**Two-axis gantry frame for spraying panels**

**Who needs it**
- Regional road authorities spray sign panels by hand in their own workshops, and the coats are uneven. They want a frame that moves a spray head over a flat panel.
- They buy through a framework tender that may not tie them to one make of drive. We therefore supply the frame without motors, switches, cables or head.
- Volume: 80 a year.

**What it must do**
- Carry a 5 kg head.
- Cover panels 700 mm wide and 650 mm deep. Sweep the full width at a steady 1 m/s and step in depth between passes.
- Repeat its path within 0.2 mm.
- Survive a full-speed run into the end of either travel with the drive still pulling.

**What it must fit**
- Booth bay: 1,350 x 1,300 x 250 mm, without drives and head.
- Mass: 40 kg at most, for a two-person lift.
- Booth: two level, parallel beams, 80 mm wide and clear on both sides, with M5 fixings on their centrelines. The booth builder sets them to our spacing.
- Drives: one per axis, about 60 mm across and 3 kg. Each gives 600 rpm and 6 Nm, with a 19 Nm peak in a jam, and couples to a 14 mm shaft with a 5 mm key.
- Head bracket: 22 mm spigot, with eight M5 screws in two rows 20 mm apart at 40 mm pitch.
- Places for the buyer's limit switches and cable carrier.

**Surroundings and upkeep**
- Indoors, in water-based, non-flammable overspray.
- Workshop mechanics replace wearing parts with hand tools, without taking the frame off its beams. Wearing parts are catalogue items.

**Who makes it**
- A general machine builder with sawing, turning, milling, welding, sheet-metal work and assembly. Outside suppliers offer castings, forgings, mouldings, extrusions, grinding, coatings and standard machine parts.

**Design reasoning**

**1. What a steady sweep asks for**

The head must reach 1 m/s before the panel's edge, so the cross travel has to exceed 700 mm. I choose 826 mm, which leaves 63 mm at each side: 1² / (2 x 0.063) = 8 m/s². Head and carriage weigh about 7.2 kg, so 7.2 x 8 = 58 N. With friction and turning parts I allow 95 N.

The base axis moves the whole bridge, about 25 kg with head and cross drive. At 5 m/s² that is 125 N, and I allow 160 N. Its travel is 740 mm.

**2. Belts instead of screws**

A 20 mm ball screw with 20 mm lead needs 3,000 rpm for 1 m/s. With a 17 mm core, supported 1 m apart, it whirls near 2,000 rpm. It loses.

An AT5 belt on a 24-tooth pulley moves 24 x 5 = 120 mm a turn, so 600 rpm gives 1.2 m/s. The pitch radius is 19.1 mm:
- Cross axis: 95 N x 0.0191 m = 1.8 Nm.
- Base axis: 160 N x 0.0191 m = 3.1 Nm.
- Each drive gives 6 Nm.

A jam pulls 19 / 0.0191 = 995 N. Twelve teeth in mesh of a 25 mm belt bear 1,060 N. A 16 mm belt would bear only about 680 N.

**3. Pulling both ends of the bridge**

With one driven side, 160 N acting 518 mm away makes 83 Nm of yaw. Even shared between both rails, that loads guide blocks 115 mm apart with 360 N each, and their play shows nine times larger at the far side. I therefore drive both base belts from one input through a link shaft, 16 mm across and 890 mm long. At 1.5 Nm it twists 0.15°, or 0.05 mm at the belt. On firm ends it would whirl near 2,400 rpm, four times its top speed, but double-disc couplings yield sideways. Its real whirling speed has to be worked out, and single-disc couplings fitted if it is too low.

**4. One section built round the belt**

All three modules share one 65 x 65 mm aluminium extrusion. The end housing sets its width: the pulley and two shims fill 32 mm, two 6203 bearings add 24 mm and two circlip grooves 3.9 mm, which leaves 2.5 mm outside each groove.

The belt runs out under the lips of the top slot and returns through a closed void below. Counting only the two 2 mm walls beside the channel, I = 2 x 2 x 65³ / 12 = 91,500 mm⁴, and head and carriage bend the cross beam by less than 0.3 mm.

Beam length is travel plus 107 mm at each end: 92 mm of guide, 10 mm of buffer stroke, 3 mm of spare rail and a 2 mm gap. That gives 1,040 mm for the cross beam. The base beams are 1,000 mm, because their rails stop 48 mm short of the rear. This leaves 83 mm from the base input's axis to the rail end, beside the drive.

**5. Rail on the side, belt on top**

A rail on top would compete with the belt slot. One 20 mm rail on a side face leaves the slot free and gives the head an upright face in front of the cross beam, from which it can hang over the panel. The rail lies in a milled seat, 20.1 mm wide, whose lower flank is the datum.

The carriage wraps the blocks and reaches 8 mm below the beam. Its jaw starts 42.5 mm from the module's middle, so it passes an 80 mm booth beam by 2.5 mm.

**6. Changing a belt with the frame in place**

Each belt end is clamped over ten teeth to an anchor, on the bench. The anchor's 8 mm blade rises through the 10 mm slot into the belt holder. An M4 screw tensions it and two M5 screws lock it. Each anchor can move 4 mm inward, and 650 N of pretension needs about 1.6 mm.

The holder's socket is open from end to end. With the wipers, the lock and tension screws, the striker's screw and dowels and the idler's end block off, anchors and striker slide out. On the cross axis the end plate there comes off first, and the beam stays on its riser.

**7. Where a runaway goes**

A striker under the belt clamps meets a 22 mm elastomer buffer at each end. It is dowelled to the holder, so the blow passes the tensioner by. The pressed buffer swells to 27 mm inside a 30 mm trough.

At 1.2 m/s the bridge brings ½ x 25 x 1.2² = 18 J, and a drive at its peak adds 995 N x 10 mm = 10 J. I estimate 19 J and 4.5 kN at the more heavily loaded buffer, which allows 21 J in an emergency. That leaves under a tenth, and the drive's rotor isn't in these sums: the blow must be recalculated with it, and a stronger buffer found if it passes 21 J.

**8. Holding the bridge up and square**

An 18 mm riser on each base carriage carries the beam. It puts the cross drive's axis 48 mm above the carriage top. Without it there would be 30 mm, and a 60 mm drive would rub.

A 12 mm end plate ties beam, riser and carriage together. The hardest stop puts an estimated 3 kN x 106 mm = 320 Nm into it. Two 6 mm dowels 72 mm apart take that as about 4.4 kN each, besides the direct thrust. One sits in a slot that points at the other, so their pitch need not match.

**9. How the pieces are made**
- Beams: 3.04 m a frame, or 243 m a year, justifies one extrusion die in 6063-T6. Screw ports and T-slots come with the section. Sawing, top slot, rail seat, sleeve holes and threads follow.
- End blocks, carriages, holders, strikers, anchors, clamps, risers and plates: milled 6061-T6. The end block's 53 mm deep pocket has 8.5 mm corners for a stiff cutter.
- Spindles and link shaft: turned C45. The spindles get milled keyways, and the link shaft is chromed.
- Caps and wipers: milled acetal.
- Nut strips: sawn and tapped S235, zinc plated.
- Bought: rails, rail plugs and ball blocks, belts, pulleys, bearings, circlips, shims, keys, couplings, buffers, dowels, sleeves, slot nuts and screws.

**10. Order of assembly**
1. Slide in the nut strip, screw the rail against its datum from the middle outward, plug it and fit the ball blocks.
2. Build each end block: pulley from below, then spindle, shims, bearings and circlips, then buffer and cap.
3. Slide in the striker. Thread the belt round both loose end blocks, clamp its ends, slide in the anchors and put on the blocks.
4. Bolt the base modules' blocks to their beams. On the cross module, add risers and end plates, whose long beam screws also hold the blocks. Tighten the screws under the risers, and leave the beam and riser screws at the plates finger-tight.
5. Fit holder and carriage, tension, lock and fit the wipers.
6. Bolt down the left module. Add the link shaft and the right module.
7. Slide on the bridge, then dowel and screw its plates. Tighten the beam and riser screws. Run it end to end while bolting down the right module, then square it and clamp the last hub.

No cables are fitted. The free side slots take switches, and tapped holes take flags and cable carriers: on the cross belt holder, and on the base carriages beside the end plates.

**11. Check against the brief**
- 5 kg at a steady 1 m/s over 700 mm: met by calculation, 1.8 of 6 Nm.
- Depth of 650 mm: met, 740 mm.
- Repeat within 0.2 mm: to be tested.
- Bay: met, 1,204 x 1,140 x 202 mm.
- 40 kg: met on estimate. A sum of the pieces gives about 35 kg. To be weighed.
- Booth beams at 1,036 mm spacing: met, 42.5 - 40 = 2.5 mm clear. Drive shafts: met, 14 mm with 5 mm keys. Head bracket: screws and 22 mm bore match, but its foot must fit a recess 50 mm high and its spigot a bore 1.5 mm deep: does the buyer's? The beam's top lies 30 mm below the base input, so the base drive's adapter may not hang lower unless the beam's edge beside the end block is cut back.
- Switches and cable carrier: met, with free side slots, M4 holes on the cross holder and M3 on the base carriages.
- Drive peak of 19 Nm in a jam: missed. Above 12 Nm a belt span can go slack, and if only the left side jams, nearly 19 Nm could reach couplings with an 18 Nm peak. Before release, each input needs a torque limiter set to 10 Nm, as it may slip a tenth late, and its room beside the drive has to be worked out; my sums stay at 19 Nm, and the model has no limiters yet.
- Full-speed run into the stops: to be tested. The buffers are for emergencies only, since repeated stops may take 11.5 J.
- Service in place with hand tools: missed for belts while the bay stays closed, to be tested for the rest. To slide a striker out, a belt change needs 222 mm free beyond a base beam's idler end and 176 mm beyond the cross beam's, so the bay must open there. A centred frame has only 80 + 70 = 150 mm and 73 + 82 = 155 mm inside it: can the buyer open those sides? Catalogue wearing parts: met for belts, bearings, guides and buffers. The wipers, which we mill, do not rub: their 9 mm tongues clear the 10 mm slot by (10 - 9) / 2 = 0.5 mm a side, and they pass 1 mm above the beam.
- Overspray: to be tested. Wipers close the ends of the holders' sockets and seals protect the ball blocks, but the rails and the top slots lie open and need wiping. Water can rust the bare steel rails and spindles, so both need a coating that the model doesn't have yet.
- Guard: open. The link shaft and the bridge can catch a hand, and the frame has no guard: will the buyer fit one over both?
- Belt clamps: their grip at up to 650 + 995 = 1,645 N is to be tested, and longer clamps drawn if they slip.

Trade-offs I accept:
- The belt teeth have only 6% in hand in a jam.
- The frame cannot lie on a flat table, and the booth beams must close the base pulley pockets from below.

design.py (build123d, millimetres) builds the pieces and their assembly, and ends with product, the parts list, where each made piece names the folder of its shop programs. Its other words: bodies: what moves as one, the first standing still; joins: how the copies of a body hold; joints: a tree, each at 0 in the pose drawn; flexible: thin and springy; stops: copies that meet at the end of a range; couples: gears, screws, belts and cables; order: each copy with the way it comes from, and how far; show: about six seconds of the product at work; stands: false if it is held, hung or bolted down; mounted: what a wall, door or bench holds; carries: the load of its use; yearly: how many are made in a year; spec: the ratings, loads, sizes and flows of such a product; tools: tool points with their payload. Part 1 of 2:

FILE: design.py
"""Two-axis belt gantry frame: two base modules on one link shaft, and a cross module that bridges their carriages.

A module's pieces have X along the travel, the rail toward -Y, Z up, and the pulley axis at z = 0.
"""
import math

from build123d import *


# Frame
SPAN = 1036
BASE_LENGTH, CROSS_LENGTH = 1000, 1040
BRIDGE_Y, TOOL_X = 120, -200

# Ratings in kg and Nm: the buyer's drive runs each axis at up to 1.2 m/s, and peaks at 19 Nm in a jam
PAYLOAD, INPUT_TORQUE = 5, 6
BASE_PULL, CROSS_PULL = 160, 95  # N to speed the laden axes up
JAM_TORQUE = 19

# Holes
M3, M4, M5, M6 = 3, 4, 5, 6
CORE = {M3: 2.5, M4: 3.3, M5: 4.2, M6: 5}
CLEAR = {M3: 3.4, M4: 4.5, M5: 5.5}
CBORE, CBORE_DEPTH = 9.5, 5.5
CSK_D, CSK_SUNK = 6.9, 0.09  # ISO 10642 M3
RUN_OUT = 2.5
POINT_ANGLE = 140
LEAD_IN, FINE_LEAD = 0.5, 0.3

# Profile
WIDTH, UNDER, TOP, CORNER_R = 65, 30, 35, 2.5
SIDE = WIDTH / 2
TOP_SLOT = 10
GROOVE_AT, GROOVE_W, GROOVE_DEPTH = 14.5, 3.5, 2.8
BEAD_AT, BEAD_R = 26.5, 0.8
SLOT_MOUTH = 6.2
SLOT_W, SIDE_LIP, SIDE_ROOM, FOOT_LIP, FOOT_ROOM = 12.6, 3, 7, 2, 4.6
WALL, CHANNEL_W, CHANNEL_FLOOR, CHANNEL_ROOF = 2, 41, -5.5, 30.4
TROUGH_R, LEDGE_W, SLIDE_GAP = 15, 3.5, 1  # striker and clamps slide in on trough and ledges, and run clear above them
PORT_PITCH, PORT_HEIGHTS = 50, (27.5, -24)
PORT_THREAD = 18
PORTS = [(s * PORT_PITCH / 2, z) for z in PORT_HEIGHTS for s in (-1, 1)]
SLEEVE_D, SLEEVE_BORE, SLEEVE_L, SLEEVE_DEPTH, SLEEVE_PILOT, SLEEVES = 7, 5.3, 3, 1.6, 0.5, PORTS[2:]  # they locate the end blocks

# Guide: HIWIN EGR20R rail and EGH20CA blocks
RAIL_W, RAIL_H, RAIL_PITCH, RAIL_SEAT = 20, 15.5, 60, 7
RAIL_GAP = 2
RIB_H, RAIL_PLAY, SEAT_STOCK = 2, 0.1, 0.8  # the seat is milled between two ribs, and the lower one is the datum edge
BASE_RAIL, CROSS_RAIL = 950, CROSS_LENGTH - 2 * RAIL_GAP
RAIL_HOLES = {BASE_RAIL: 16, CROSS_RAIL: 17}
PLUG_H = 2.5
GUIDE_H, GUIDE_W, GUIDE_LIFT, GUIDE_BODY, GUIDE_CAP, GUIDE_SEAL = 28, 42, 6, 48, 8, 2.5
GUIDE_HOLES, GUIDE_THREAD, GUIDE_AT, NIPPLE_DROP = 32, 7, 57.5, 6
GUIDE_REACH = GUIDE_AT + GUIDE_BODY / 2 + GUIDE_CAP + GUIDE_SEAL
STRIP_W, STRIP_T = 12, 5

# Belt drive: AT5 to ISO 17396; twelve teeth in mesh bear 1060 N (20 Nm), the cords 1750 N, and the pretension is 650 N
PITCH, TEETH, BELT_W, BELT_BACK = 5, 24, 25, 1.5
TOOTH_H, TOOTH_ROOT, TOOTH_TIP = 1.2, 3.6, 2.5
PULLEY_D, PULLEY_W, PULLEY_BORE, PULLEY_TIP_R, TOOTH_PLAY = 37, 29.9, 22, 0.5, 0.1
FLANGE_D, FLANGE_T, FLANGE_GAP, FLANGE_FLARE, FLANGE_BORE = 42, 1, 27, 0.4, 31
BELT_IN = PULLEY_D / 2
BELT_OUT = BELT_IN + BELT_BACK
FEED = PITCH * TEETH

# Spindles: 6203 bearings, DIN 472 circlips, DIN 6885 keys
BEARING_BORE, BEARING_D, BEARING_W, INNER_RING_D, BEARING_AT = 17, 40, 12, 24.4, 16
CLIP_AT = BEARING_AT + BEARING_W
CLIP_T, CLIP_GROOVE_W, CLIP_GROOVE_D = 1.75, 1.95, 42.5  # groove 1.85 H13, cut wide
SEAT_D, JOURNAL_D, HOUSING_D = PULLEY_BORE - 0.03, BEARING_BORE + 0.01, BEARING_D + 0.02  # f7, k6 and G7: the outer rings slide
STUB_BORE = 14
STUB_D = STUB_BORE - 0.01
INPUT_END = SIDE + 35
STUB_END = SIDE + 21  # in the couplings, and the cross input behind the beam
CENTRE_D = 4
SHIM_D, SHIM_T = 30, 1  # DIN 988
PULLEY_KEY, PULLEY_KEY_L, PULLEY_KEY_FLOOR, HUB_KEYWAY = 6, 18, 7.5, 13.8
STUB_KEY, STUB_KEY_L, STUB_KEY_FLOOR, STUB_KEY_BACK = 5, 16, 4, 11.5
PULLEY_KEYWAY, STUB_KEYWAY = PULLEY_KEY - 0.02, STUB_KEY - 0.02  # P9

# End block
BLOCK_L, BLOCK_TOP, BLOCK_EAVE, BLOCK_RIDGE_W = 70, 44, 32, 35
BLOCK_END = BLOCK_L / 2
BLOCK_OUTLINE = [(-SIDE, BLOCK_EAVE), (-BLOCK_RIDGE_W / 2, BLOCK_TOP), (BLOCK_RIDGE_W / 2, BLOCK_TOP), (SIDE, BLOCK_EAVE), (SIDE, -UNDER), (-SIDE, -UNDER)]
BLOCK_CBORE_DEPTH = 10
GUTTER_W = 25
POCKET_L, POCKET_W, POCKET_R, POCKET_ROOF = 55, 2 * BEARING_AT, 8.5, 23
WINDOW_W, WINDOW_H, WINDOW_Z = 31, 7, 18.6
MOTOR_HOLES, MOTOR_THREAD = (56, 31), 8
CAP_L, CAP_LIP, CAP_PLAY = 30, 4, 0.1
CAP_H, CAP_SCREW_Z, CAP_THREAD = 16, 33.5, 8
HATCH_START, HATCH_END = BLOCK_END - CAP_L - 2 * CAP_PLAY, 25.5

# Buffers: ACE TUBUS TA22-10, which swells to 27 across and takes 11.5 J a stroke, 21 J in an emergency
BUFFER_D, BUFFER_END_D, BUFFER_BORE, BUFFER_L, BUFFER_STROKE, BUFFER_STUD, BUFFER_Z = 22, 19, 12, 19, 10, 6, 2

# Striker: its length leaves some rail beyond the end seals when a buffer is fully pressed
RAIL_SPARE = 3
OVERRUN = RAIL_GAP + RAIL_SPARE + BUFFER_STROKE + GUIDE_REACH
REAR_EXTRA = BASE_LENGTH - BASE_RAIL - 2 * RAIL_GAP
STRIKER_ARM, STRIKER_W, STRIKER_RAMP, STRIKER_GAP = OVERRUN - BUFFER_L, 20, 1, 0.2
POST_L, POST_DOWELS, POST_GAP = 50, (-18, 18), 0.2
DOWEL_D, DOWEL_L = 6, 24  # ISO 8735, with a thread to pull them by
DOWEL_SEAT = DOWEL_D - 0.02  # tight in holder and carriage, a push fit in post and plate
DOWEL_SLOT_W, DOWEL_FLOAT = DOWEL_D + 0.02, 0.4  # in post and plate, one dowel lies in a slot that points at the other

# Carriage; sizes across count from the module's middle toward the rail
CARRIAGE_L, CARRIAGE_TOP, CARRIAGE_FACE, FACE_HALF, SLOPE = 165, 58, 72, 38, 30
CARRIAGE_END = CARRIAGE_L / 2
CARRIAGE_RIDGE = CARRIAGE_FACE - (CARRIAGE_TOP - FACE_HALF) * math.tan(math.radians(SLOPE))
DECK = TOP + 1
RECESS_HALF, RECESS = 25, 1.5
TOOL_FACE = CARRIAGE_FACE - RECESS
GUIDE_SEAT = SIDE + GUIDE_H
JAW, JAW_PLAY = 42.5, 0.5
SEAM, SEAM_GAP, TONGUE_L, TONGUE_END, TONGUE_PLAY = 26, 0.5, 89, 47, 0.1
NOTCH_RELIEF = 8
TIE_Y, TIE_Z = 36, 47
TIE_GRIP, TIE_THREAD, PULL_SEAT = 28, 14, 60
TOOL_HOLES = (40, 20)
CENTRING_D, CENTRING_DEPTH = 22, 1.5
GUIDE_SCREW_SEAT = GUIDE_SEAT + 4.5
END_HOLES = [(-65.5, s * 27) for s in (-1, 1)]

# Belt holder, anchors and wipers
HOLDER_BACK = 12
FLAG_HOLES, FLAG_THREAD, WIPER_SCREW_AT = (-20, 20), 6, 67
LOCK_AT, LOCK_PITCH, LOCK_Z, LOCK_SEAT_W = 44.5, 17, 47.5, 10
TAKE_UP, SLACK = 5, 1  # each anchor's travel, and how far it stands from the slack end
BLADE_L, BLADE_T, BLADE_TOP = 29, 8, 53
BLADE_END = LOCK_AT + BLADE_L / 2
POST_TOP = BLADE_TOP - POST_GAP  # clear of the socket's roof, so that the dowels alone set the striker's height
SOCKET_W, LOCK_SEAT = BLADE_T + 1, 8
TENSION_Z, TENSION_THREAD = 40, 17
CLAMP_AT, CLAMP_L, CLAMP_W, CLAMP_T, FOOT_T, CLAMP_HOLES = 55, 50, 38, 6.5, 4.5, (30, 31)
CLAMP_SOLE = BELT_IN - CLAMP_T
CLAMP_GROOVE_W, CLAMP_GROOVE_DEPTH, BELT_WAY, BELT_SQUEEZE = 2.5, 1.25, BELT_W + 0.6, 0.04
CLAMP_GROOVE_ANGLE = 60  # the belt's teeth have 50 degrees
STRIKER_TOP = CLAMP_SOLE - STRIKER_GAP
STRIKER_SOLE = round(BUFFER_Z - math.sqrt(TROUGH_R**2 - (STRIKER_W / 2) ** 2) + SLIDE_GAP, 1)
BELT_GAP = 2 * CLAMP_AT - CLAMP_L
WIPER_T, WIPER_TONGUE, WIPER_TIP = 3, TOP_SLOT - 1, 28
TENON_L, TENON_W, TENON_H = 20, BLADE_T - 0.4, 8.5

# Bridge
RISER_L, RISER_T = 95, 18
RISER_SCREW_PITCH = 44
RISER_THREAD, RISER_NUT_X, RISER_CBORE_DEPTH = 13, -53, 7.5
RISER_KEY_X, RISER_KEY_L, RISER_KEY_W, RISER_KEY_H = -41, 10, SLOT_MOUTH - 0.2, 1.8
SLOT_NUT_L, SLOT_NUT_T, SLOT_NUT_RIDGE = 12, 4, 1.5
PLATE_T, PLATE_ROWS, PLATE_CBORE_DEPTH = 12, 4, 7
PAD_HALF, RIM_THREAD, RIM_DOWEL_DEPTH = RECESS_HALF - 1, 12, 16
CAP_KEY_D, CAP_ROOM_D, CAP_ROOM_DEPTH = 3, 7.5, 7.5
RISE = CARRIAGE_TOP + RISER_T + UNDER
AXIS_Z = FACE_HALF

# Link shaft and double-disc couplings
LINK_D = 16  # ground bar, h6
COUPLING_D, HUB_L, DISC_GAP, RING_L, COUPLING_GAP = 44, 18.5, 3, 11, 3
COUPLING_L = 2 * (HUB_L + DISC_GAP) + RING_L
DISC_BORE, DISC_BOLT_R, HUB_HOLE_D, HUB_SLIT = 20, 16, 7.5, 1.2
PINCH_X, PINCH_SEAT, PINCH_Z = 14.5, 5, 5.5
COUPLING_X = SPAN / 2 - SIDE - COUPLING_GAP
LINK_GRIP = 16.5  # leaves room to slide each coupling back off its stub and lift the shaft out
LINK_L = 2 * (COUPLING_X - COUPLING_L + LINK_GRIP)

ABOVE = (Align.CENTER, Align.CENTER, Align.MIN)
BELOW = (Align.CENTER, Align.CENTER, Align.MAX)
X, Y, Z = Vector(1, 0, 0), Vector(0, 1, 0), Vector(0, 0, 1)


def grid(pitch_a, pitch_b, count_a=2, count_b=2):
    """A centred rectangular pattern."""
    return [((i - (count_a - 1) / 2) * pitch_a, (j - (count_b - 1) / 2) * pitch_b) for i in range(count_a) for j in range(count_b)]


def rail_holes(length):
    return [x for x, _ in grid(RAIL_PITCH, 0, RAIL_HOLES[length], 1)]


GUIDE_SCREWS = [(s * GUIDE_AT + x, z) for s in (1, -1) for x, z in grid(GUIDE_HOLES, GUIDE_HOLES)]
TOOL_PATTERN = grid(*TOOL_HOLES, 4)
RISER_SCREWS = [(s * RISER_SCREW_PITCH / 2, -UNDER - RISER_T / 2) for s in (-1, 1)]
RIM_HOLES = grid(TOOL_HOLES[0], (PLATE_ROWS - 1) * TOOL_HOLES[1])
RIM_DOWELS, RIM_SCREWS = RIM_HOLES[::3], RIM_HOLES[1:3]
PLATE_SCREWS, PLATE_DOWELS = ([(y, z - RISE) for y, z in holes] for holes in (grid(*TOOL_HOLES) + RIM_SCREWS, RIM_DOWELS))
PLATE_SLOT_WAY = (0, *(b - a for a, b in zip(*PLATE_DOWELS)))
LOCKS = [LOCK_AT - LOCK_PITCH / 2, LOCK_AT + LOCK_PITCH / 2]
LOCK_SLOTS = [s * (x + SLACK - TAKE_UP / 2) for s in (-1, 1) for x in LOCKS]
CLAMP_GROOVES = [x for x, _ in grid(PITCH, 0, CLAMP_L // PITCH, 1)]


def facing(normal, points):
    """Places on a face, their Z along its outward normal."""
    return [Plane(point, z_dir=normal).location for point in points]


def window(a0, a1, b0, b1, mode=Mode.SUBTRACT):
    """A rectangle between its edges, in the open sketch."""
    with Locations(((a0 + a1) / 2, (b0 + b1) / 2)):
        Rectangle(abs(a1 - a0), abs(b1 - b0), mode=mode)


def cone_height(d, angle=POINT_ANGLE):
    return d / 2 / math.tan(math.radians(angle / 2))


def turned(outline):
    """A solid of revolution about Z from (radius, z) corners."""
    with BuildPart(mode=Mode.PRIVATE) as solid:
        with BuildSketch(Plane.XZ):
            Polygon(*outline, align=None)
        revolve(axis=Axis.Z)
    return solid.part


def tapped(d, depth):
    """The room of a blind tapped hole: thread, run-out and drill point."""
    r, floor = CORE[d] / 2, -depth - RUN_OUT
    return turned([(0, 0), (0, floor - cone_height(CORE[d])), (r, floor), (r, -depth), (d / 2, -depth), (d / 2, 0)])


def reamed(d, depth, pilot=1):
    """The room of a blind reamed hole, with its lead-in and pilot."""
    r, floor = round(d - 0.2, 1) / 2, -depth - pilot
    return turned([(0, 0), (0, floor - cone_height(2 * r)), (r, floor), (r, -depth), (d / 2, -depth), (d / 2, -FINE_LEAD), (d / 2 + FINE_LEAD, 0)])


def dowel_slot(depth, lead_in):
    """The room of a dowel's slot along X, with its lead-in."""
    with BuildPart(mode=Mode.PRIVATE) as solid:
        with BuildSketch():
            SlotCenterToCenter(DOWEL_FLOAT, DOWEL_SLOT_W + 2 * lead_in)
        extrude(amount=-lead_in, taper=45)
        extrude(solid.faces().sort_by(Axis.Z)[0], amount=depth - lead_in)
    return solid.part


# ---------------------------------------------------------------- made pieces


def profile_section():
    """The extrusion: belt channel with trough and ledges, return void, rail ribs, three T-slots and four screw ports."""
    inner, slot = CHANNEL_W / 2, SLOT_W / 2
    skin, rib, seat = GROOVE_DEPTH + WALL, GROOVE_AT - GROOVE_W / 2, RAIL_W / 2 - SEAT_STOCK
    with BuildSketch() as section:
        with Locations((0, (TOP - UNDER) / 2)):
            RectangleRounded(WIDTH, TOP + UNDER, CORNER_R)
        with BuildSketch(mode=Mode.SUBTRACT) as voids:
            window(-inner, inner, FOOT_LIP + FOOT_ROOM + WALL - UNDER, CHANNEL_FLOOR - WALL, Mode.ADD)
            for s in (-1, 1):
                window(s * (slot + WALL), s * inner, skin - UNDER, CHANNEL_FLOOR - WALL, Mode.ADD)
                window(s * (inner + WALL), s * (SIDE - skin), slot + WALL, PORTS[0][1] - M5, Mode.ADD)
                window(s * (inner + WALL), s * (SIDE - skin), -slot - WALL, PORTS[-1][1] + M5, Mode.ADD)
            with Locations((0, BUFFER_Z)):
                Circle(TROUGH_R + WALL, mode=Mode.SUBTRACT)
                Circle(TROUGH_R)
            window(-inner, inner, CHANNEL_FLOOR, CHANNEL_ROOF, Mode.ADD)
            fillet(voids.vertices(), 1)
        with Locations([(s * (inner - (LEDGE_W - WALL / 2) / 2), CLAMP_SOLE - SLIDE_GAP - WALL / 2) for s in (-1, 1)]):
            RectangleRounded(LEDGE_W + WALL / 2, WALL, 0.5)
        window(-SIDE - RIB_H, -SIDE, -rib, rib, Mode.ADD)
        window(-SIDE - RIB_H, -SIDE - SEAT_STOCK, -seat, seat)
        window(-SLOT_MOUTH / 2, SLOT_MOUTH / 2, -UNDER, FOOT_LIP - UNDER)
        window(-slot, slot, FOOT_LIP - UNDER, FOOT_LIP + FOOT_ROOM - UNDER)
        for s in (-1, 1):
            window(s * (SIDE + RIB_H), s * (SIDE - SIDE_LIP), -SLOT_MOUTH / 2, SLOT_MOUTH / 2)
            window(s * (SIDE - SIDE_LIP), s * (SIDE - SIDE_LIP - SIDE_ROOM), -slot, slot)
            with Locations((s * GROOVE_AT, TOP), (s * GROOVE_AT, -UNDER)):
                RectangleRounded(GROOVE_W, 2 * GROOVE_DEPTH, 0.5, mode=Mode.SUBTRACT)
            with Locations((s * SIDE, GROOVE_AT), (s * SIDE, -GROOVE_AT)):
                RectangleRounded(2 * GROOVE_DEPTH, GROOVE_W, 0.5, mode=Mode.SUBTRACT)
            with Locations((s * BEAD_AT, TOP), (s * SIDE, TOP - SIDE + BEAD_AT)):
                Circle(BEAD_R, mode=Mode.SUBTRACT)
        with Locations(PORTS):
            Circle(CORE[M5] / 2, mode=Mode.SUBTRACT)
    return section.sketch


def profile(length):
    section, sleeve_hole = profile_section(), reamed(SLEEVE_D, SLEEVE_DEPTH, SLEEVE_PILOT)
    lower, upper, crest = -RAIL_W / 2, RAIL_W / 2 + RAIL_PLAY, -SIDE - RIB_H
    with BuildPart() as piece:
        extrude(Plane.YZ * section, amount=length / 2, both=True)
        # Top slot, and the seat of the EGR20R rail with its lead-in
        with BuildSketch(Plane.YZ):
            window(-TOP_SLOT / 2, TOP_SLOT / 2, CHANNEL_ROOF, TOP, Mode.ADD)
            Polygon((-SIDE, lower), (-SIDE, upper), (crest + FINE_LEAD, upper), (crest, upper + FINE_LEAD),
                    (crest, lower - FINE_LEAD), (crest + FINE_LEAD, lower), align=None)
        extrude(amount=length / 2, both=True, mode=Mode.SUBTRACT)
        for s in (-1, 1):
            with Locations(facing(s * X, [(s * length / 2, y, z) for y, z in PORTS])):
                Hole(M5 / 2, PORT_THREAD)
            with Locations(facing(s * X, [(s * length / 2, y, z) for y, z in SLEEVES])):
                add(sleeve_hole, mode=Mode.SUBTRACT)
    return piece.part


def make_base_profile():
    return profile(BASE_LENGTH)


def make_cross_profile():
    return profile(CROSS_LENGTH)


def nut_strip(length):
    with BuildPart() as piece:
        Box(length, STRIP_W, STRIP_T, align=BELOW)
        with Locations([(x, 0) for x in rail_holes(length)]):
            Hole(M5 / 2)
    return piece.part


def make_base_nut_strip():
    return nut_strip(BASE_RAIL)


def make_cross_nut_strip():
    return nut_strip(CROSS_RAIL)


def make_end_block():
    """Pulley housing; +X points away from the profile."""
    motor_hole, sleeve_hole = tapped(M4, MOTOR_THREAD), reamed(SLEEVE_D, SLEEVE_DEPTH)
    with BuildPart() as piece:
        with BuildSketch(Plane.YZ) as outline:
            Polygon(*reversed(BLOCK_OUTLINE), align=None)
            fillet(outline.vertices().group_by(Axis.Y)[0], CORNER_R)
        extrude(amount=BLOCK_END, both=True)
        # The pulley goes in from below, where the mounting beam or the riser closes its pocket; a window for each belt run
        with BuildSketch(Plane.XY.offset(-UNDER)):
            RectangleRounded(POCKET_L, POCKET_W, POCKET_R)
        extrude(amount=UNDER + POCKET_ROOF, mode=Mode.SUBTRACT)
        with BuildSketch(Plane.YZ.offset(-BLOCK_END)):
            with Locations((0, WINDOW_Z), (0, -WINDOW_Z)):
                SlotOverall(WINDOW_W, WINDOW_H)
        extrude(amount=BLOCK_END - POCKET_L / 2 + POCKET_R, mode=Mode.SUBTRACT)
        # Gutter level with the profile's top, the hatch through which the belt's tracking is seen, and the notch for its cap
        for start, floor in ((-BLOCK_L, TOP), (HATCH_START, POCKET_ROOF)):
            with BuildSketch(Plane.XY.offset(floor)) as plan:
                window(start, HATCH_END, -GUTTER_W / 2, GUTTER_W / 2, Mode.ADD)
                fillet(plan.vertices(), POCKET_R)
            extrude(amount=BLOCK_TOP - floor, mode=Mode.SUBTRACT)
        with Locations((0, 0, BLOCK_TOP)):
            Box(BLOCK_L, GUTTER_W, CAP_LIP, align=BELOW, mode=Mode.SUBTRACT)
        # One bore for both 6203 bearings, with DIN 472 grooves and the motor flange's holes
        with Locations(Plane.XZ):
            Hole(HOUSING_D / 2)
        for s in (-1, 1):
            with Locations(facing(s * Y, [(0, s * SIDE, 0)])):
                Cone(HOUSING_D / 2, HOUSING_D / 2 + LEAD_IN, LEAD_IN, align=BELOW, mode=Mode.SUBTRACT)
            with Locations(facing(s * Y, [(0, s * CLIP_AT, 0)])):
                Cylinder(CLIP_GROOVE_D / 2, CLIP_GROOVE_W, align=ABOVE, mode=Mode.SUBTRACT)
            with Locations(facing(s * Y, [(x, s * SIDE, z) for x, z in grid(*MOTOR_HOLES)])):
                add(motor_hole, mode=Mode.SUBTRACT)
        with Locations(facing(X, [(BLOCK_END, y, z) for y, z in PORTS])):
            CounterBoreHole(CLEAR[M5] / 2, CBORE / 2, BLOCK_CBORE_DEPTH)
        with Locations(facing(X, [(BLOCK_END, 0, CAP_SCREW_Z)])):
            CounterSinkHole(CLEAR[M3] / 2, CSK_D / 2, BLOCK_END / 2, 90)
        with Locations(facing(-X, [(-BLOCK_END, 0, BUFFER_Z)])):
            Hole(M6 / 2, BLOCK_END / 3)
        with Locations(facing(-X, [(-BLOCK_END, y, z) for y, z in SLEEVES])):
            add(sleeve_hole, mode=Mode.SUBTRACT)
    return piece.part


def make_block_cap():
    """Closes the hatch over the pulley; it has the end block's origin."""
    screw_hole = tapped(M3, CAP_THREAD)
    width = GUTTER_W - 2 * CAP_PLAY
    with BuildPart() as piece:
        with BuildSketch(Plane.XY.offset(BLOCK_TOP)):
            window(BLOCK_END - CAP_L, BLOCK_END, -width / 2, width / 2, Mode.ADD)
        extrude(amount=-CAP_LIP)
        with BuildSketch(Plane.XY.offset(BLOCK_TOP)) as body:
            window(BLOCK_END - CAP_L, HATCH_END, -width / 2, width / 2, Mode.ADD)
            fillet(body.vertices().group_by(Axis.X)[-1], POCKET_R)
        extrude(amount=TOP + CAP_PLAY - BLOCK_TOP)
        with BuildSketch(Plane.XY.offset(BLOCK_TOP)) as plug:
            window(BLOCK_END - CAP_L, HATCH_END, -width / 2, width / 2, Mode.ADD)
            fillet(plug.vertices(), POCKET_R)
        extrude(amount=-CAP_H)
        with Locations(facing(X, [(HATCH_END, 0, CAP_SCREW_Z)])):
            add(screw_hole, mode=Mode.SUBTRACT)
    return piece.part


def spindle(lower=None, upper=None):
    """Pulley seat between two 6203 journals, whose shoulders are flat to 21.4 across; lower and upper are the ends of its keyed stubs."""
    with BuildPart() as piece:
        Cylinder(SEAT_D / 2, 2 * BEARING_AT)
        chamfer(piece.edges().filter_by(GeomType.CIRCLE), FINE_LEAD)
        for s, end in ((-1, lower), (1, upper)):
            for d, z in [(JOURNAL_D, CLIP_AT)] + [(STUB_D, end)] * bool(end):
                Cylinder(d / 2, z, align=ABOVE if s > 0 else BELOW)
                chamfer(piece.edges().filter_by(GeomType.CIRCLE).sort_by(Axis.Z, reverse=s > 0)[0], LEAD_IN)
            with Locations(facing(s * Z, [(0, 0, s * (end or CLIP_AT))])):
                Cone(0, CENTRE_D / 2, cone_height(CENTRE_D, 60), align=BELOW, mode=Mode.SUBTRACT)
            if end:
                with BuildSketch(Plane.YZ.offset(STUB_KEY_FLOOR)):
                    with Locations((0, s * (end - STUB_KEY_BACK))):
                        SlotOverall(STUB_KEY_L, STUB_KEYWAY, rotation=90)
                extrude(amount=STUB_KEY, mode=Mode.SUBTRACT)
        with BuildSketch(Plane.YZ.offset(PULLEY_KEY_FLOOR)):
            SlotOverall(PULLEY_KEY_L, PULLEY_KEYWAY, rotation=90)
        extrude(amount=PULLEY_KEY, mode=Mode.SUBTRACT)
    return piece.part


def make_input_shaft():
    return spindle(STUB_END, INPUT_END)


def make_drive_shaft():
    return spindle(upper=STUB_END)


def make_idler_axle():
    return spindle()


def carriage(for_plate):
    """Wraps two EGH20CA blocks; its outer face takes the tool or, with four more holes in its rims, an end plate."""
    end_hole, rim_hole, dowel_hole = tapped(M3, FLAG_THREAD), tapped(M5, RIM_THREAD), reamed(DOWEL_SEAT, RIM_DOWEL_DEPTH)
    upper, lower = GUIDE_W / 2, -GUIDE_W / 2 - JAW_PLAY
    outline = [(SEAM, DECK), (SEAM, CARRIAGE_TOP), (CARRIAGE_RIDGE, CARRIAGE_TOP), (CARRIAGE_FACE, FACE_HALF),
               (CARRIAGE_FACE, RECESS_HALF + RECESS), (TOOL_FACE, RECESS_HALF), (TOOL_FACE, -RECESS_HALF),
               (CARRIAGE_FACE, -RECESS_HALF - RECESS), (CARRIAGE_FACE, -FACE_HALF), (JAW, -FACE_HALF),
               (JAW, lower - LEAD_IN), (JAW + LEAD_IN, lower), (GUIDE_SEAT, lower), (GUIDE_SEAT, upper),
               (JAW + LEAD_IN, upper), (JAW, upper + LEAD_IN), (JAW, DECK)]
    with BuildPart() as piece:
        with BuildSketch(Plane.YZ):
            Polygon(*[(-y, z) for y, z in outline], align=None)
        extrude(amount=CARRIAGE_END, both=True)
        # Notch for the belt holder's tongue, with a ledge and relieved corners
        with BuildSketch(Plane.XZ):
            window(-TONGUE_L / 2, TONGUE_L / 2, DECK, CARRIAGE_TOP, Mode.ADD)
            with Locations([(s * (TONGUE_L - NOTCH_RELIEF) / 2, DECK) for s in (-1, 1)]):
                Circle(NOTCH_RELIEF / 2)
        extrude(amount=TONGUE_END, mode=Mode.SUBTRACT)
        with Locations(facing(-Y, [(x, -TOOL_FACE, z) for x, z in GUIDE_SCREWS])):
            CounterBoreHole(CLEAR[M5] / 2, CBORE / 2, TOOL_FACE - GUIDE_SCREW_SEAT)
        with Locations(facing(-Y, [(x, -TOOL_FACE, z) for x, z in TOOL_PATTERN])):
            Hole(M5 / 2)
        with Locations(facing(-Y, [(0, -TOOL_FACE, 0)])):
            Hole(CENTRING_D / 2, CENTRING_DEPTH)
        for s in (-1, 1):
            with Locations(facing(s * X, [(s * CARRIAGE_END, -TIE_Y, TIE_Z)])):
                CounterBoreHole(CLEAR[M5] / 2, CBORE / 2, CARRIAGE_END - TONGUE_L / 2 - TIE_GRIP, CARRIAGE_END)
            with Locations(facing(s * X, [(s * CARRIAGE_END, y, z) for y, z in END_HOLES])):
                add(end_hole, mode=Mode.SUBTRACT)
        with Locations(facing(-Y, [(0, -CARRIAGE_FACE, TIE_Z)])):
            CounterBoreHole(CLEAR[M5] / 2, CBORE / 2, CARRIAGE_FACE - PULL_SEAT)
        if for_plate:
            for hole, pattern in ((rim_hole, RIM_SCREWS), (dowel_hole, RIM_DOWELS)):
                with Locations(facing(-Y, [(x, -CARRIAGE_FACE, z) for x, z in pattern])):
                    add(hole, mode=Mode.SUBTRACT)
    return piece.part


def make_carriage():
    return carriage(for_plate=False)


def make_base_carriage():
    return carriage(for_plate=True)


def make_belt_holder():
    """Reaches over the profile and carries the striker and both belt anchors; it has the carriage's origin."""
    tie_hole, dowel_hole = tapped(M5, TIE_THREAD), reamed(DOWEL_SEAT, DOWEL_L)
    tongue, back, front = (TONGUE_L - TONGUE_PLAY) / 2, BLADE_T / 2, BLADE_T / 2 - SOCKET_W
    with BuildPart() as piece:
        with BuildSketch(Plane.XY.offset(DECK)) as plan:
            window(-CARRIAGE_END, CARRIAGE_END, SEAM_GAP - SEAM, HOLDER_BACK, Mode.ADD)
            window(-tongue, tongue, -TONGUE_END, 0, Mode.ADD)
            chamfer(plan.vertices().group_by(Axis.Y)[0], LEAD_IN)
        extrude(amount=CARRIAGE_TOP - DECK)
        # One socket from end to end, so that post and blades slide out of it
        with BuildSketch(Plane.YZ):
            Polygon((front - LEAD_IN, DECK), (back + LEAD_IN, DECK), (back, DECK + LEAD_IN), (back, BLADE_TOP),
                    (front, BLADE_TOP), (front, DECK + LEAD_IN), align=None)
        extrude(amount=CARRIAGE_END, both=True, mode=Mode.SUBTRACT)
        # Slots of the lock screws; the striker's screw and dowels lie between them
        for d, floor in ((CLEAR[M5], 0), (LOCK_SEAT_W, LOCK_SEAT)):
            with BuildSketch(Plane.XZ.offset(-HOLDER_BACK)):
                with Locations([(x, LOCK_Z) for x in LOCK_SLOTS]):
                    SlotCenterToCenter(TAKE_UP, d)
                with Locations((0, LOCK_Z)):
                    Circle(d / 2)
            extrude(amount=HOLDER_BACK - floor, mode=Mode.SUBTRACT)
        with Locations(facing(Y, [(x, HOLDER_BACK, LOCK_Z) for x in POST_DOWELS])):
            add(dowel_hole, mode=Mode.SUBTRACT)
        for s in (-1, 1):
            with Locations((s * WIPER_SCREW_AT, 0, CARRIAGE_TOP)):
                CounterSinkHole(CLEAR[M3] / 2, CSK_D / 2, CARRIAGE_TOP - DECK, 90)
            with Locations(facing(s * X, [(s * tongue, -TIE_Y, TIE_Z)])):
                add(tie_hole, mode=Mode.SUBTRACT)
        with Locations(facing(-Y, [(0, -TONGUE_END, TIE_Z)])):
            add(tie_hole, mode=Mode.SUBTRACT)
        with Locations([(x, 0, CARRIAGE_TOP) for x in FLAG_HOLES]):
            Hole(M4 / 2)
    return piece.part


def striker(extra):
    """A bar under the belt clamps that meets the buffers. Its post is dowelled to the belt holder and takes both tension screws."""
    tension_hole, slot = tapped(M4, TENSION_THREAD), dowel_slot(BLADE_T / 2, LEAD_IN)
    slot_at, hole_at = POST_DOWELS
    with BuildPart() as piece:
        with BuildSketch(Plane.XZ) as bar:
            window(-STRIKER_ARM, STRIKER_ARM + extra, STRIKER_SOLE, STRIKER_TOP, Mode.ADD)
            chamfer(bar.vertices().group_by(Axis.Y)[-1], STRIKER_RAMP)
        extrude(amount=STRIKER_W / 2, both=True)
        with Locations((0, 0, STRIKER_TOP)):
            Box(POST_L, BLADE_T, POST_TOP - STRIKER_TOP, align=ABOVE)
        chamfer(piece.edges().group_by(Axis.Z)[-1], LEAD_IN)
        for s in (-1, 1):
            with Locations(facing(s * X, [(s * POST_L / 2, 0, TENSION_Z)])):
                add(tension_hole, mode=Mode.SUBTRACT)
        with Locations(facing(Y, [(0, BLADE_T / 2, LOCK_Z)])):
            Hole(M5 / 2)
        # It goes in either way round, so the dowels have a lead-in on both faces
        for s in (-1, 1):
            with Locations(facing(s * Y, [(hole_at, s * BLADE_T / 2, LOCK_Z)])):
                CounterSinkHole(DOWEL_D / 2, DOWEL_D / 2 + LEAD_IN, BLADE_T / 2, 90)
            with Locations(Plane((slot_at, s * BLADE_T / 2, LOCK_Z), x_dir=X, z_dir=s * Y)):
                add(slot, mode=Mode.SUBTRACT)
    return piece.part


def make_base_striker():
    return striker(REAR_EXTRA)


def make_cross_striker():
    return striker(0)


def make_belt_anchor():
    """A foot on the belt's back, and a blade that rises through the profile's slot."""
    with BuildPart() as piece:
        with Locations((0, 0, BELT_IN)):
            Box(CLAMP_L, CLAMP_W, BELT_BACK + FOOT_T, align=ABOVE)
            Box(CLAMP_L, BELT_WAY, BELT_BACK - BELT_SQUEEZE, align=ABOVE, mode=Mode.SUBTRACT)
        with Locations((LOCK_AT - CLAMP_AT, 0, BELT_OUT)):
            Box(BLADE_L, BLADE_T, BLADE_TOP - BELT_OUT, align=ABOVE)
        chamfer(piece.edges().group_by(Axis.Z)[-1], LEAD_IN)
        with Locations([(x, y, BELT_OUT) for x, y in grid(*CLAMP_HOLES)]):
            Hole(CLEAR[M3] / 2)
        with Locations(facing(Y, [(x - CLAMP_AT, 0, LOCK_Z) for x in LOCKS])):
            Hole(M5 / 2)
        with Locations(facing(X, [(BLADE_END - CLAMP_AT, 0, TENSION_Z)])):
            Hole(CLEAR[M4] / 2)
    return piece.part


def make_belt_clamp():
    """Its grooves take ten teeth of the AT5 belt."""
    floor = CLAMP_GROOVE_W / 2
    mouth = floor + CLAMP_GROOVE_DEPTH * math.tan(math.radians(CLAMP_GROOVE_ANGLE / 2))
    with BuildPart() as piece:
        with BuildSketch(Plane.XZ):
            window(-CLAMP_L / 2, CLAMP_L / 2, -CLAMP_T, 0, Mode.ADD)
            with Locations([(x, 0) for x in CLAMP_GROOVES]):
                Polygon((-mouth, 0), (-floor, -CLAMP_GROOVE_DEPTH), (floor, -CLAMP_GROOVE_DEPTH), (mouth, 0), align=None, mode=Mode.SUBTRACT)
        extrude(amount=CLAMP_W / 2, both=True)
        with Locations(grid(*CLAMP_HOLES)):
            Hole(M3 / 2)
    return piece.part


def make_wiper():
    """Closes the belt holder's socket, to whose roof its tenon is screwed, and sweeps the profile's slot."""
    with BuildPart() as piece:
        with BuildSketch(Plane.YZ):
            window(-HOLDER_BACK, HOLDER_BACK, DECK, CARRIAGE_TOP, Mode.ADD)
            window(-WIPER_TONGUE / 2, WIPER_TONGUE / 2, WIPER_TIP, DECK, Mode.ADD)
        extrude(amount=WIPER_T)
        with BuildSketch(Plane.YZ):
            window(-TENON_W / 2, TENON_W / 2, BLADE_TOP - TENON_H, BLADE_TOP, Mode.ADD)
        extrude(amount=-TENON_L)
        chamfer(piece.edges().group_by(Axis.X)[0], LEAD_IN)
        with Locations((WIPER_SCREW_AT - CARRIAGE_END, 0, BLADE_TOP)):
            Hole(M3 / 2)
    return piece.part


def make_riser():
    """Lies between a base carriage and the cross module; it has the origin of the end block above it."""
    screw_hole = tapped(M5, RISER_THREAD)
    with BuildPart() as piece:
        with Locations((BLOCK_END - RISER_L / 2, 0, -UNDER)):
            Box(RISER_L, WIDTH, RISER_T, align=BELOW)
        chamfer(piece.edges().group_by(Axis.Z)[-1], LEAD_IN)
        # A key in the profile's bottom slot; the riser carries the beam while the end block is off
        with Locations((RISER_KEY_X, 0, -UNDER)):
            Box(RISER_KEY_L, RISER_KEY_W, RISER_KEY_H, align=ABOVE)
        chamfer(piece.edges().group_by(Axis.Z)[-1], FINE_LEAD)
        with Locations(facing(X, [(BLOCK_END, y, z) for y, z in RISER_SCREWS])):
            add(screw_hole, mode=Mode.SUBTRACT)
        with Locations(facing(-Z, [(RISER_NUT_X, 0, -UNDER - RISER_T)])):
            CounterBoreHole(CLEAR[M5] / 2, CBORE / 2, RISER_CBORE_DEPTH)
    return piece.part


def make_end_plate():
    """Ties the cross module's end and its riser to a base carriage; it has that end block's origin."""
    outside, slot = BLOCK_END + PLATE_T, dowel_slot(PLATE_T - CBORE_DEPTH, FINE_LEAD)
    with BuildPart() as piece:
        with BuildSketch(Plane.YZ.offset(BLOCK_END)):
            window(-SIDE, SIDE, -RISE - FACE_HALF, BLOCK_TOP, Mode.ADD)
        extrude(amount=PLATE_T)
        chamfer(piece.edges().group_by(Axis.X)[-1], LEAD_IN)
        # A pad fills the carriage's recess under the plate screws
        with BuildSketch(Plane.YZ.offset(BLOCK_END)):
            window(-SIDE, SIDE, -RISE - PAD_HALF, -RISE + PAD_HALF, Mode.ADD)
        extrude(amount=-RECESS)
        # The cap screw backs out into this room, turned through the small hole
        with Locations(facing(-X, [(BLOCK_END, 0, CAP_SCREW_Z)])):
            CounterBoreHole(CAP_KEY_D / 2, CAP_ROOM_D / 2, CAP_ROOM_DEPTH)
        # Screws into the beam and the riser; six screws and two dowels into the carriage
        with Locations(facing(X, [(outside, y, z) for y, z in PORTS])):
            CounterBoreHole(CLEAR[M5] / 2, CBORE / 2, PLATE_CBORE_DEPTH)
        with Locations(facing(X, [(outside, y, z) for y, z in RISER_SCREWS + PLATE_SCREWS])):
            CounterBoreHole(CLEAR[M5] / 2, CBORE / 2, CBORE_DEPTH)
        with Locations(facing(X, [(outside, y, z) for y, z in PLATE_DOWELS])):
            CounterBoreHole(DOWEL_D / 2, CBORE / 2, CBORE_DEPTH)
            with Locations((0, 0, -CBORE_DEPTH)):
                Cone(DOWEL_D / 2, DOWEL_D / 2 + FINE_LEAD, FINE_LEAD, align=BELOW, mode=Mode.SUBTRACT)
        with Locations(Plane((outside - CBORE_DEPTH, *PLATE_DOWELS[0]), x_dir=PLATE_SLOT_WAY, z_dir=X)):
            add(slot, mode=Mode.SUBTRACT)
    return piece.part


def make_link_shaft():
    with BuildPart() as piece:
        Cylinder(LINK_D / 2, LINK_L)
        chamfer(piece.edges().filter_by(GeomType.CIRCLE), LEAD_IN)
    return piece.part


# ---------------------------------------------------------------- bought pieces


def rail_outline(play=0.0):
    """The rail's section, with a raceway groove in each flank."""
    r = RAIL_W / 2 + play
    half = [(r, 0), (r, 4.5), (r - 2.5, 7), (r - 2.5, 9.5), (r, 11.5), (r, 13.5 + play), (r - 2, RAIL_H + play)]
    return half + [(-y, z) for y, z in reversed(half)]


def rail(length):
    with BuildPart() as piece:
        with BuildSketch(Plane.YZ):
            Polygon(*rail_outline(), align=None)
        extrude(amount=length / 2, both=True)
        with Locations([(x, 0, RAIL_H) for x in rail_holes(length)]):
            CounterBoreHole(3, CBORE / 2, RAIL_H - RAIL_SEAT)
    return piece.part


def make_base_rail():
    return rail(BASE_RAIL)


def make_cross_rail():
    return rail(CROSS_RAIL)


def make_rail_plug():
    with BuildPart() as piece:
        Cylinder(CBORE / 2, PLUG_H, align=BELOW)
    return piece.part


def saddle(inset, edge):
    """The section of a ball block's part, astride the rail."""
    with BuildSketch(Plane.YZ) as section:
        window(inset - GUIDE_W / 2, GUIDE_W / 2 - inset, GUIDE_LIFT, GUIDE_H - inset, Mode.ADD)
        chamfer(section.vertices(), edge)
        Polygon(*rail_outline(0.05), align=None, mode=Mode.SUBTRACT)
    return section.sketch


def make_ball_block():
    section = saddle(0, LEAD_IN)
    with BuildPart() as piece:
        extrude(section, amount=GUIDE_BODY / 2, both=True)
        with Locations([(x, y, GUIDE_H) for x, y in grid(GUIDE_HOLES, GUIDE_HOLES)]):
            Hole(M5 / 2, GUIDE_THREAD)
    return piece.part


def make_ball_return():
    section = saddle(0.5, 1.5)
    with BuildPart() as piece:
        extrude(section, amount=GUIDE_CAP, dir=X)
    return piece.part


def make_end_seal():
    section = saddle(1.5, 2.5)
    with BuildPart() as piece:
        extrude(section, amount=GUIDE_SEAL, dir=X)
        with Locations(facing(X, [(GUIDE_SEAL, s * 15, RAIL_H) for s in (-1, 1)])):
            Cone(2.5, 1.8, 1.2, align=ABOVE)
    return piece.part


def make_grease_nipple():
    with BuildPart() as piece:
        with BuildSketch():
            RegularPolygon(4, 6, major_radius=False)
        extrude(amount=4)
        with BuildSketch(Plane.XZ):
            Polygon((0, 4), (3, 4), (2.2, 6), (2.2, 7), (3.2, 8.5), (3.2, 9.5), (1.8, 11), (0, 11), align=None)
        revolve(axis=Axis.Z)
    return piece.part


def make_bearing_inner():
    with BuildPart() as piece:
        Cylinder(INNER_RING_D / 2, BEARING_W, align=ABOVE)
        Hole(BEARING_BORE / 2)
    return piece.part


def make_bearing_outer():
    with BuildPart() as piece:
        Cylinder(BEARING_D / 2, BEARING_W, align=ABOVE)
        Hole(INNER_RING_D / 2 + 0.05)
        with Locations((0, 0, 0), (0, 0, BEARING_W)):
            Cylinder(BEARING_D / 2 - 3, 0.6, mode=Mode.SUBTRACT)
    return piece.part


def make_circlip():
    with BuildPart() as piece:
        with BuildSketch():
            Circle(CLIP_GROOVE_D / 2)
            with Locations((0.8, 0)):
                Circle(18.2, mode=Mode.SUBTRACT)
            with Locations((17.2, 5.5), (17.2, -5.5)):
                Circle(2.9)
                Circle(1.25, mode=Mode.SUBTRACT)
            window(0, CLIP_GROOVE_D, -3, 3)
        extrude(amount=CLIP_T)
    return piece.part


def make_pulley():
    """A stock AT5 pulley without a hub; its two flared flanges are rolled on."""
    r, rim, inner, outer = PULLEY_D / 2, FLANGE_D / 2, FLANGE_GAP / 2, FLANGE_GAP / 2 + FLANGE_T
    flange = turned([(0, inner), (r, inner), (rim, inner + FLANGE_FLARE), (rim, outer + FLANGE_FLARE), (r, outer),
                     (FLANGE_BORE / 2, outer), (FLANGE_BORE / 2, PULLEY_W / 2), (0, PULLEY_W / 2)])
    root, floor, mouth = r - TOOTH_H - TOOTH_PLAY, TOOTH_TIP / 2, TOOTH_ROOT / 2 + TOOTH_PLAY
    with BuildPart() as piece:
        with BuildSketch() as teeth:
            Circle(r)
            with PolarLocations(0, TEETH, start_angle=180 / TEETH):
                Polygon((root, -floor), (r, -mouth), (rim, 0), (r, mouth), (root, floor), align=None, mode=Mode.SUBTRACT)
            fillet([v for v in teeth.vertices() if math.hypot(v.X, v.Y) > r - TOOTH_PLAY and abs(v.Y) > TOOTH_PLAY], PULLEY_TIP_R)
        extrude(amount=inner, both=True)
        with Locations(Rot(), Rot(180, 0, 0)):
            add(flange)
        Hole(PULLEY_BORE / 2)
        chamfer(piece.edges().filter_by(GeomType.CIRCLE).filter_by(lambda edge: math.isclose(edge.radius, PULLEY_BORE / 2)), LEAD_IN)
        with BuildSketch():
            window(0, HUB_KEYWAY, -PULLEY_KEY / 2, PULLEY_KEY / 2, Mode.ADD)
        extrude(amount=PULLEY_W, both=True, mode=Mode.SUBTRACT)
    return piece.part


def make_shim_ring():
    with BuildPart() as piece:
        Cylinder(SHIM_D / 2, SHIM_T, align=BELOW)
        Hole(PULLEY_BORE / 2 + 0.05)
    return piece.part


def key(width, length):
    with BuildPart() as piece:
        with BuildSketch(Plane.YZ):
            SlotOverall(length, width, rotation=90)
        extrude(amount=width)
    return piece.part


def make_pulley_key():
    return key(PULLEY_KEY, PULLEY_KEY_L)


def make_stub_key():
    return key(STUB_KEY, STUB_KEY_L)


def belt(centres, station):
    """An open length round both pulleys; its ends lie in the clamps of the carriage at that station."""
    reach, tip = centres / 2, BELT_IN - TOOTH_H
    tooth = [(-TOOTH_ROOT / 2, BELT_IN), (-TOOTH_TIP / 2, tip), (TOOTH_TIP / 2, tip), (TOOTH_ROOT / 2, BELT_IN)]
    run = [((k + 0.5) * PITCH - reach + s, r) for k in range(round(centres / PITCH)) for s, r in tooth]

    def wrapped(k, s, r):
        angle = (k + 0.5) * math.tau / TEETH + s / r
        return reach + r * math.sin(angle), r * math.cos(angle)

    with BuildPart() as piece:
        with BuildSketch(Plane.XZ):
            SlotCenterToCenter(centres, 2 * BELT_OUT)
            with BuildLine() as toothed:
                land = (reach, BELT_IN)
                Polyline((-reach, BELT_IN), *run, land)
                for k in range(TEETH // 2):
                    corners = [wrapped(k, s, r) for s, r in tooth]
                    RadiusArc(land, corners[0], BELT_IN)
                    Polyline(*corners)
                    land = corners[-1]
                RadiusArc(land, (reach, -BELT_IN), BELT_IN)
                add(toothed.line.rotate(Axis.Z, 180))
            make_face(mode=Mode.SUBTRACT)
            window(station - BELT_GAP / 2, station + BELT_GAP / 2, 0, TOP)
        extrude(amount=BELT_W / 2, both=True)
    return piece.part


def make_base_belt():
    return belt(BASE_LENGTH + BLOCK_L, BRIDGE_Y)


def make_cross_belt():
    return belt(CROSS_LENGTH + BLOCK_L, TOOL_X)


def make_buffer():
    """A hollow elastomer barrel, with its own screw in its floor."""
    end, bore, belly = BUFFER_END_D / 2, BUFFER_BORE / 2, (BUFFER_D - BUFFER_END_D) / 2
    with BuildPart() as piece:
        with BuildSketch(Plane.XZ):
            with BuildLine():
                Polyline((bore, M6), (0, M6), (0, -BUFFER_STUD), (M6 / 2, -BUFFER_STUD), (M6 / 2, 0), (end, 0))
                ThreePointArc((end, 0), (end + belly, BUFFER_L / 2), (end, BUFFER_L))
                Line((end, BUFFER_L), (bore, BUFFER_L))
                ThreePointArc((bore, BUFFER_L), (bore + belly, (BUFFER_L + M6) / 2), (bore, M6))
            make_face()
        revolve(axis=Axis.Z)
        with BuildSketch(Plane.XY.offset(M6)):
            RegularPolygon(2, 6, major_radius=False)
        extrude(amount=-3, mode=Mode.SUBTRACT)
    return piece.part


def hub(bore, keyway=0.0):
    """A clamp hub, its outer face at z = 0."""
    with BuildPart() as piece:
        Cylinder(COUPLING_D / 2, HUB_L, align=ABOVE)
        Hole(bore / 2)
        chamfer(piece.edges().filter_by(GeomType.CIRCLE), LEAD_IN)
        with BuildSketch():
            window(-COUPLING_D, 0, -HUB_SLIT / 2, HUB_SLIT / 2, Mode.ADD)
            if keyway:
                window(0, keyway, -STUB_KEY / 2, STUB_KEY / 2, Mode.ADD)
            with PolarLocations(DISC_BOLT_R, 2, start_angle=90):
                Circle(HUB_HOLE_D / 2)
        extrude(amount=HUB_L, mode=Mode.SUBTRACT)
        with Locations(facing(Y, [(-PINCH_X, PINCH_SEAT, PINCH_Z)])):
            Cylinder(HUB_HOLE_D / 2, COUPLING_D, align=ABOVE, mode=Mode.SUBTRACT)
            Hole(CLEAR[M4] / 2, PINCH_SEAT)
            Hole(M4 / 2)
    return piece.part


def make_keyed_hub():
    return hub(STUB_BORE, STUB_KEY_FLOOR + STUB_KEY + 0.3)


def make_plain_hub():
    return hub(LINK_D)


def make_coupling_ring():
    with BuildPart() as piece:
        Cylinder(COUPLING_D / 2, RING_L, align=ABOVE)
        chamfer(piece.edges().filter_by(GeomType.CIRCLE), LEAD_IN)
        Hole(DISC_BORE / 2)
    return piece.part


def make_disc_pack():
    with BuildPart() as piece:
        Cylinder(COUPLING_D / 2 - 0.5, DISC_GAP / 2)
        with PolarLocations(DISC_BOLT_R, 4):
            Cylinder(5, DISC_GAP)
        Hole(DISC_BORE / 2)
    return piece.part


def make_slot_nut():
    with BuildPart() as piece:
        Box(SLOT_NUT_L, STRIP_W, SLOT_NUT_T, align=BELOW)
        Box(SLOT_NUT_L, SLOT_MOUTH - 0.4, SLOT_NUT_RIDGE, align=ABOVE)
        Hole(M5 / 2)
    return piece.part


def make_dowel():
    with BuildPart() as piece:
        Cylinder(DOWEL_D / 2, DOWEL_L, align=ABOVE)
        chamfer(piece.edges().filter_by(GeomType.CIRCLE), LEAD_IN)
        with Locations((0, 0, DOWEL_L)):
            Hole(CORE[M4] / 2, 10)
    return piece.part


def make_centring_sleeve():
    with BuildPart() as piece:
        Cylinder(SLEEVE_D / 2, SLEEVE_L, align=ABOVE)
        chamfer(piece.edges().filter_by(GeomType.CIRCLE), FINE_LEAD)
        Hole(SLEEVE_BORE / 2)
    return piece.part


def socket_screw(d, length):
    """ISO 4762."""
    head, flats = {M3: (5.5, 2.5), M4: (7, 3), M5: (8.5, 4)}[d]
    with BuildPart() as piece:
        Cylinder(head / 2, d, align=ABOVE)
        Cylinder(d / 2, length, align=BELOW)
        with BuildSketch(Plane.XY.offset(d)):
            RegularPolygon(flats / 2, 6, major_radius=False)
        extrude(amount=-0.55 * d, mode=Mode.SUBTRACT)
    return piece.part


def countersunk_screw(length):
    """ISO 10642 M3."""
    with BuildPart() as piece:
        Cone(M3 / 2, 3.36, 1.86, align=BELOW)
        Cylinder(M3 / 2, length, align=BELOW)
        with BuildSketch():
            RegularPolygon(1, 6, major_radius=False)
        extrude(amount=-1.3, mode=Mode.SUBTRACT)
    return piece.part


def make_lock_screw():
    """ISO 7380 M5, class 10.9; its wide head bridges the slot."""
    with BuildPart() as piece:
        with BuildSketch(Plane.XZ):
            with BuildLine():
                Polyline((1.9, 2.75), (0, 2.75), (0, -LOCK_L), (M5 / 2, -LOCK_L), (M5 / 2, 0), (4.75, 0), (4.75, 0.4))
                RadiusArc((1.9, 2.75), (4.75, 0.4), 5.25)
            make_face()
        revolve(axis=Axis.Z)
        with BuildSketch(Plane.XY.offset(2.75)):
            RegularPolygon(1.5, 6, major_radius=False)
        extrude(amount=-1.6, mode=Mode.SUBTRACT)
    return piece.part


SCREWS = {"Rail screw": (M5, 16), "Block screw": (M5, 75), "Beam screw": (M5, 90), "Guide screw": (M5, 10), "Tie screw": (M5, 40),
          "Pull screw": (M5, 25), "Tension screw": (M4, 45), "Clamp screw": (M3, 12), "Plate screw": (M5, 16), "Riser screw": (M5, 16),
          "Slot screw": (M5, 16), "Hub screw": (M4, 16)}
COVER_SCREWS, LOCK_L = {"Cap screw": 16, "Wiper screw": 12}, 12

# ---------------------------------------------------------------- places

FLIP = Rot(0, 0, 180)
# Left, right and cross module: place, profile length, rail length, the turn that brings +X to its drive end, the carriage's station
MODULES = [(Location((-SPAN / 2, 0, AXIS_Z), (0, 0, -90)), BASE_LENGTH, BASE_RAIL, FLIP, -BRIDGE_Y),
           (Location((SPAN / 2, 0, AXIS_Z), (0, 0, 90)), BASE_LENGTH, BASE_RAIL, Rot(), BRIDGE_Y),
           (Location((0, BRIDGE_Y, AXIS_Z + RISE)), CROSS_LENGTH, CROSS_RAIL, FLIP, TOOL_X)]
LEFT, RIGHT, CROSS = (module[0] for module in MODULES)
ON_SIDE = Pos(0, -SIDE, 0) * Rot(90, 0, 0)
RAILS = [at * drive * Pos((rail_l - length) / 2 + RAIL_GAP, 0, 0) * drive * ON_SIDE for at, length, rail_l, drive, _ in MODULES]

RAIL_FIXINGS = [at * Pos(x, 0, 0) for at, module in zip(RAILS, MODULES) for x in rail_holes(module[2])]
ENDS = [at * drive * end * Pos(length / 2 + BLOCK_END, 0, 0) for at, length, _, drive, _ in MODULES for end in (Rot(), FLIP)]
SPINDLES = [end * Rot(90, 0, 0) * Rot(0, 0, -90) for end in ENDS]
SPINDLE_SIDES = [at * side for at in SPINDLES for side in (Rot(), Rot(180, 0, 0))]
CARRIAGES = [at * Pos(station, 0, 0) for at, *_, station in MODULES]
STRIKERS = [at * module[3] for at, module in zip(CARRIAGES, MODULES)]
HALVES = [at * half for at in CARRIAGES for half in (Rot(), FLIP)]
GUIDES = [at * ON_SIDE * half * Pos(GUIDE_AT, 0, 0) for at in CARRIAGES for half in (Rot(), FLIP)]
GUIDE_ENDS = [at * end * Pos(GUIDE_BODY / 2, 0, 0) for at in GUIDES for end in (Rot(), FLIP)]
BUFFER_SEATS = [end * Pos(-BLOCK_END, 0, BUFFER_Z) * Rot(0, -90, 0) for end in ENDS]
COUPLINGS = [at * Pos(0, 0, SIDE + COUPLING_GAP) for at in (SPINDLE_SIDES[0], SPINDLE_SIDES[5])]
INNER_HUBS = [at * Pos(0, 0, COUPLING_L) * Rot(180, 0, 0) for at in COUPLINGS]


def each(frames, places, piece):
    """A copy of the piece at every place in every frame."""
    return [frame * place * piece for frame in frames for place in places]


if __name__ == "__main__":
    here = [Pos()]
    screw = {name: socket_screw(*size) for name, size in SCREWS.items()}
    screw.update({name: countersunk_screw(length) for name, length in COVER_SCREWS.items()})
    plate_seat = BLOCK_END + PLATE_T - CBORE_DEPTH
    assembly = Compound(children=[
        *each([LEFT, RIGHT], here, make_base_profile()),  # Base profile
        CROSS * make_cross_profile(),  # Cross profile-1
        *each(RAILS[:2], [Pos(0, 0, -SIDE_LIP)], make_base_nut_strip()),  # Base nut strip
        RAILS[2] * Pos(0, 0, -SIDE_LIP) * make_cross_nut_strip(),  # Cross nut strip-1
        *each(RAILS[:2], here, make_base_rail()),  # Base rail
        RAILS[2] * make_cross_rail(),  # Cross rail-1
        *each(RAIL_FIXINGS, [Pos(0, 0, RAIL_SEAT)], screw["Rail screw"]),  # Rail screw
        *each(RAIL_FIXINGS, [Pos(0, 0, RAIL_H)], make_rail_plug()),  # Rail plug
        *each(ENDS, here, make_end_block()),  # End block
        *each(ENDS[:4], facing(X, [(BLOCK_END - BLOCK_CBORE_DEPTH, y, z) for y, z in PORTS]), screw["Block screw"]),  # Block screw
        *each(ENDS, here, make_block_cap()),  # Block cap
        *each(ENDS, facing(X, [(BLOCK_END - CSK_SUNK, 0, CAP_SCREW_Z)]), screw["Cap screw"]),  # Cap screw
        *each(ENDS, facing(-X, [(SLEEVE_DEPTH - BLOCK_END, y, z) for y, z in SLEEVES]), make_centring_sleeve()),  # Centring sleeve
        *each(BUFFER_SEATS, here, make_buffer()),  # Buffer
        SPINDLES[2] * make_input_shaft(),  # Input shaft-1
        *each(SPINDLES[0::4], here, make_drive_shaft()),  # Drive shaft
        *each(SPINDLES[1::2], here, make_idler_axle()),  # Idler axle
        *each(SPINDLES, [Pos(PULLEY_KEY_FLOOR, 0, 0)], make_pulley_key()),  # Pulley key
        *each([SPINDLE_SIDES[k] * Pos(0, 0, end) for k, end in ((0, STUB_END), (5, STUB_END), (4, INPUT_END), (8, STUB_END))],
              [Pos(STUB_KEY_FLOOR, 0, -STUB_KEY_BACK)], make_stub_key()),  # Stub key
        *each(SPINDLES, here, make_pulley()),  # Pulley
        *each(SPINDLE_SIDES, [Pos(0, 0, BEARING_AT)], make_shim_ring()),  # Shim ring
        *each(SPINDLE_SIDES, [Pos(0, 0, BEARING_AT)], make_bearing_inner()),  # Bearing inner
        *each(SPINDLE_SIDES, [Pos(0, 0, BEARING_AT)], make_bearing_outer()),  # Bearing outer
        *each(SPINDLE_SIDES, [Pos(0, 0, CLIP_AT)], make_circlip()),  # Circlip
        *each([LEFT * FLIP, RIGHT], here, make_base_belt()),  # Base belt
        CROSS * make_cross_belt(),  # Cross belt-1
        *each(GUIDES, here, make_ball_block()),  # Ball block
        *each(GUIDE_ENDS, here, make_ball_return()),  # Ball return
        *each(GUIDE_ENDS, [Pos(GUIDE_CAP, 0, 0)], make_end_seal()),  # End seal
        *each(GUIDE_ENDS[::2], facing(X, [(GUIDE_CAP + GUIDE_SEAL, 0, GUIDE_H - NIPPLE_DROP)]), make_grease_nipple()),  # Grease nipple
        *each(CARRIAGES[:2], here, make_base_carriage()),  # Base carriage
        CARRIAGES[2] * make_carriage(),  # Carriage-1
        *each(CARRIAGES, facing(-Y, [(x, -GUIDE_SCREW_SEAT, z) for x, z in GUIDE_SCREWS]), screw["Guide screw"]),  # Guide screw
        *each(CARRIAGES, here, make_belt_holder()),  # Belt holder
        *each(CARRIAGES, [Pos(s * (TONGUE_L / 2 + TIE_GRIP), -TIE_Y, TIE_Z) * Rot(0, s * 90, 0) for s in (1, -1)], screw["Tie screw"]),  # Tie screw
        *each(CARRIAGES, facing(-Y, [(0, -PULL_SEAT, TIE_Z)]), screw["Pull screw"]),  # Pull screw
        *each(STRIKERS[:2], here, make_base_striker()),  # Base striker
        STRIKERS[2] * make_cross_striker(),  # Cross striker-1
        *each(CARRIAGES, facing(Y, [(x, HOLDER_BACK - DOWEL_L, LOCK_Z) for x in POST_DOWELS]), make_dowel()),  # Striker dowel
        *each(CARRIAGES, facing(Y, [(0, LOCK_SEAT, LOCK_Z)]), make_lock_screw()),  # Striker screw
        *each(HALVES, [Pos(CLAMP_AT, 0, 0)], make_belt_anchor()),  # Belt anchor
        *each(HALVES, [Pos(CLAMP_AT, 0, BELT_IN)], make_belt_clamp()),  # Belt clamp
        *each(HALVES, [Pos(CLAMP_AT + x, y, BELT_OUT + FOOT_T) for x, y in grid(*CLAMP_HOLES)], screw["Clamp screw"]),  # Clamp screw
        *each(CARRIAGES, facing(Y, [(s * x, LOCK_SEAT, LOCK_Z) for s in (1, -1) for x in LOCKS]), make_lock_screw()),  # Lock screw
        *each(HALVES, facing(X, [(BLADE_END, 0, TENSION_Z)]), screw["Tension screw"]),  # Tension screw
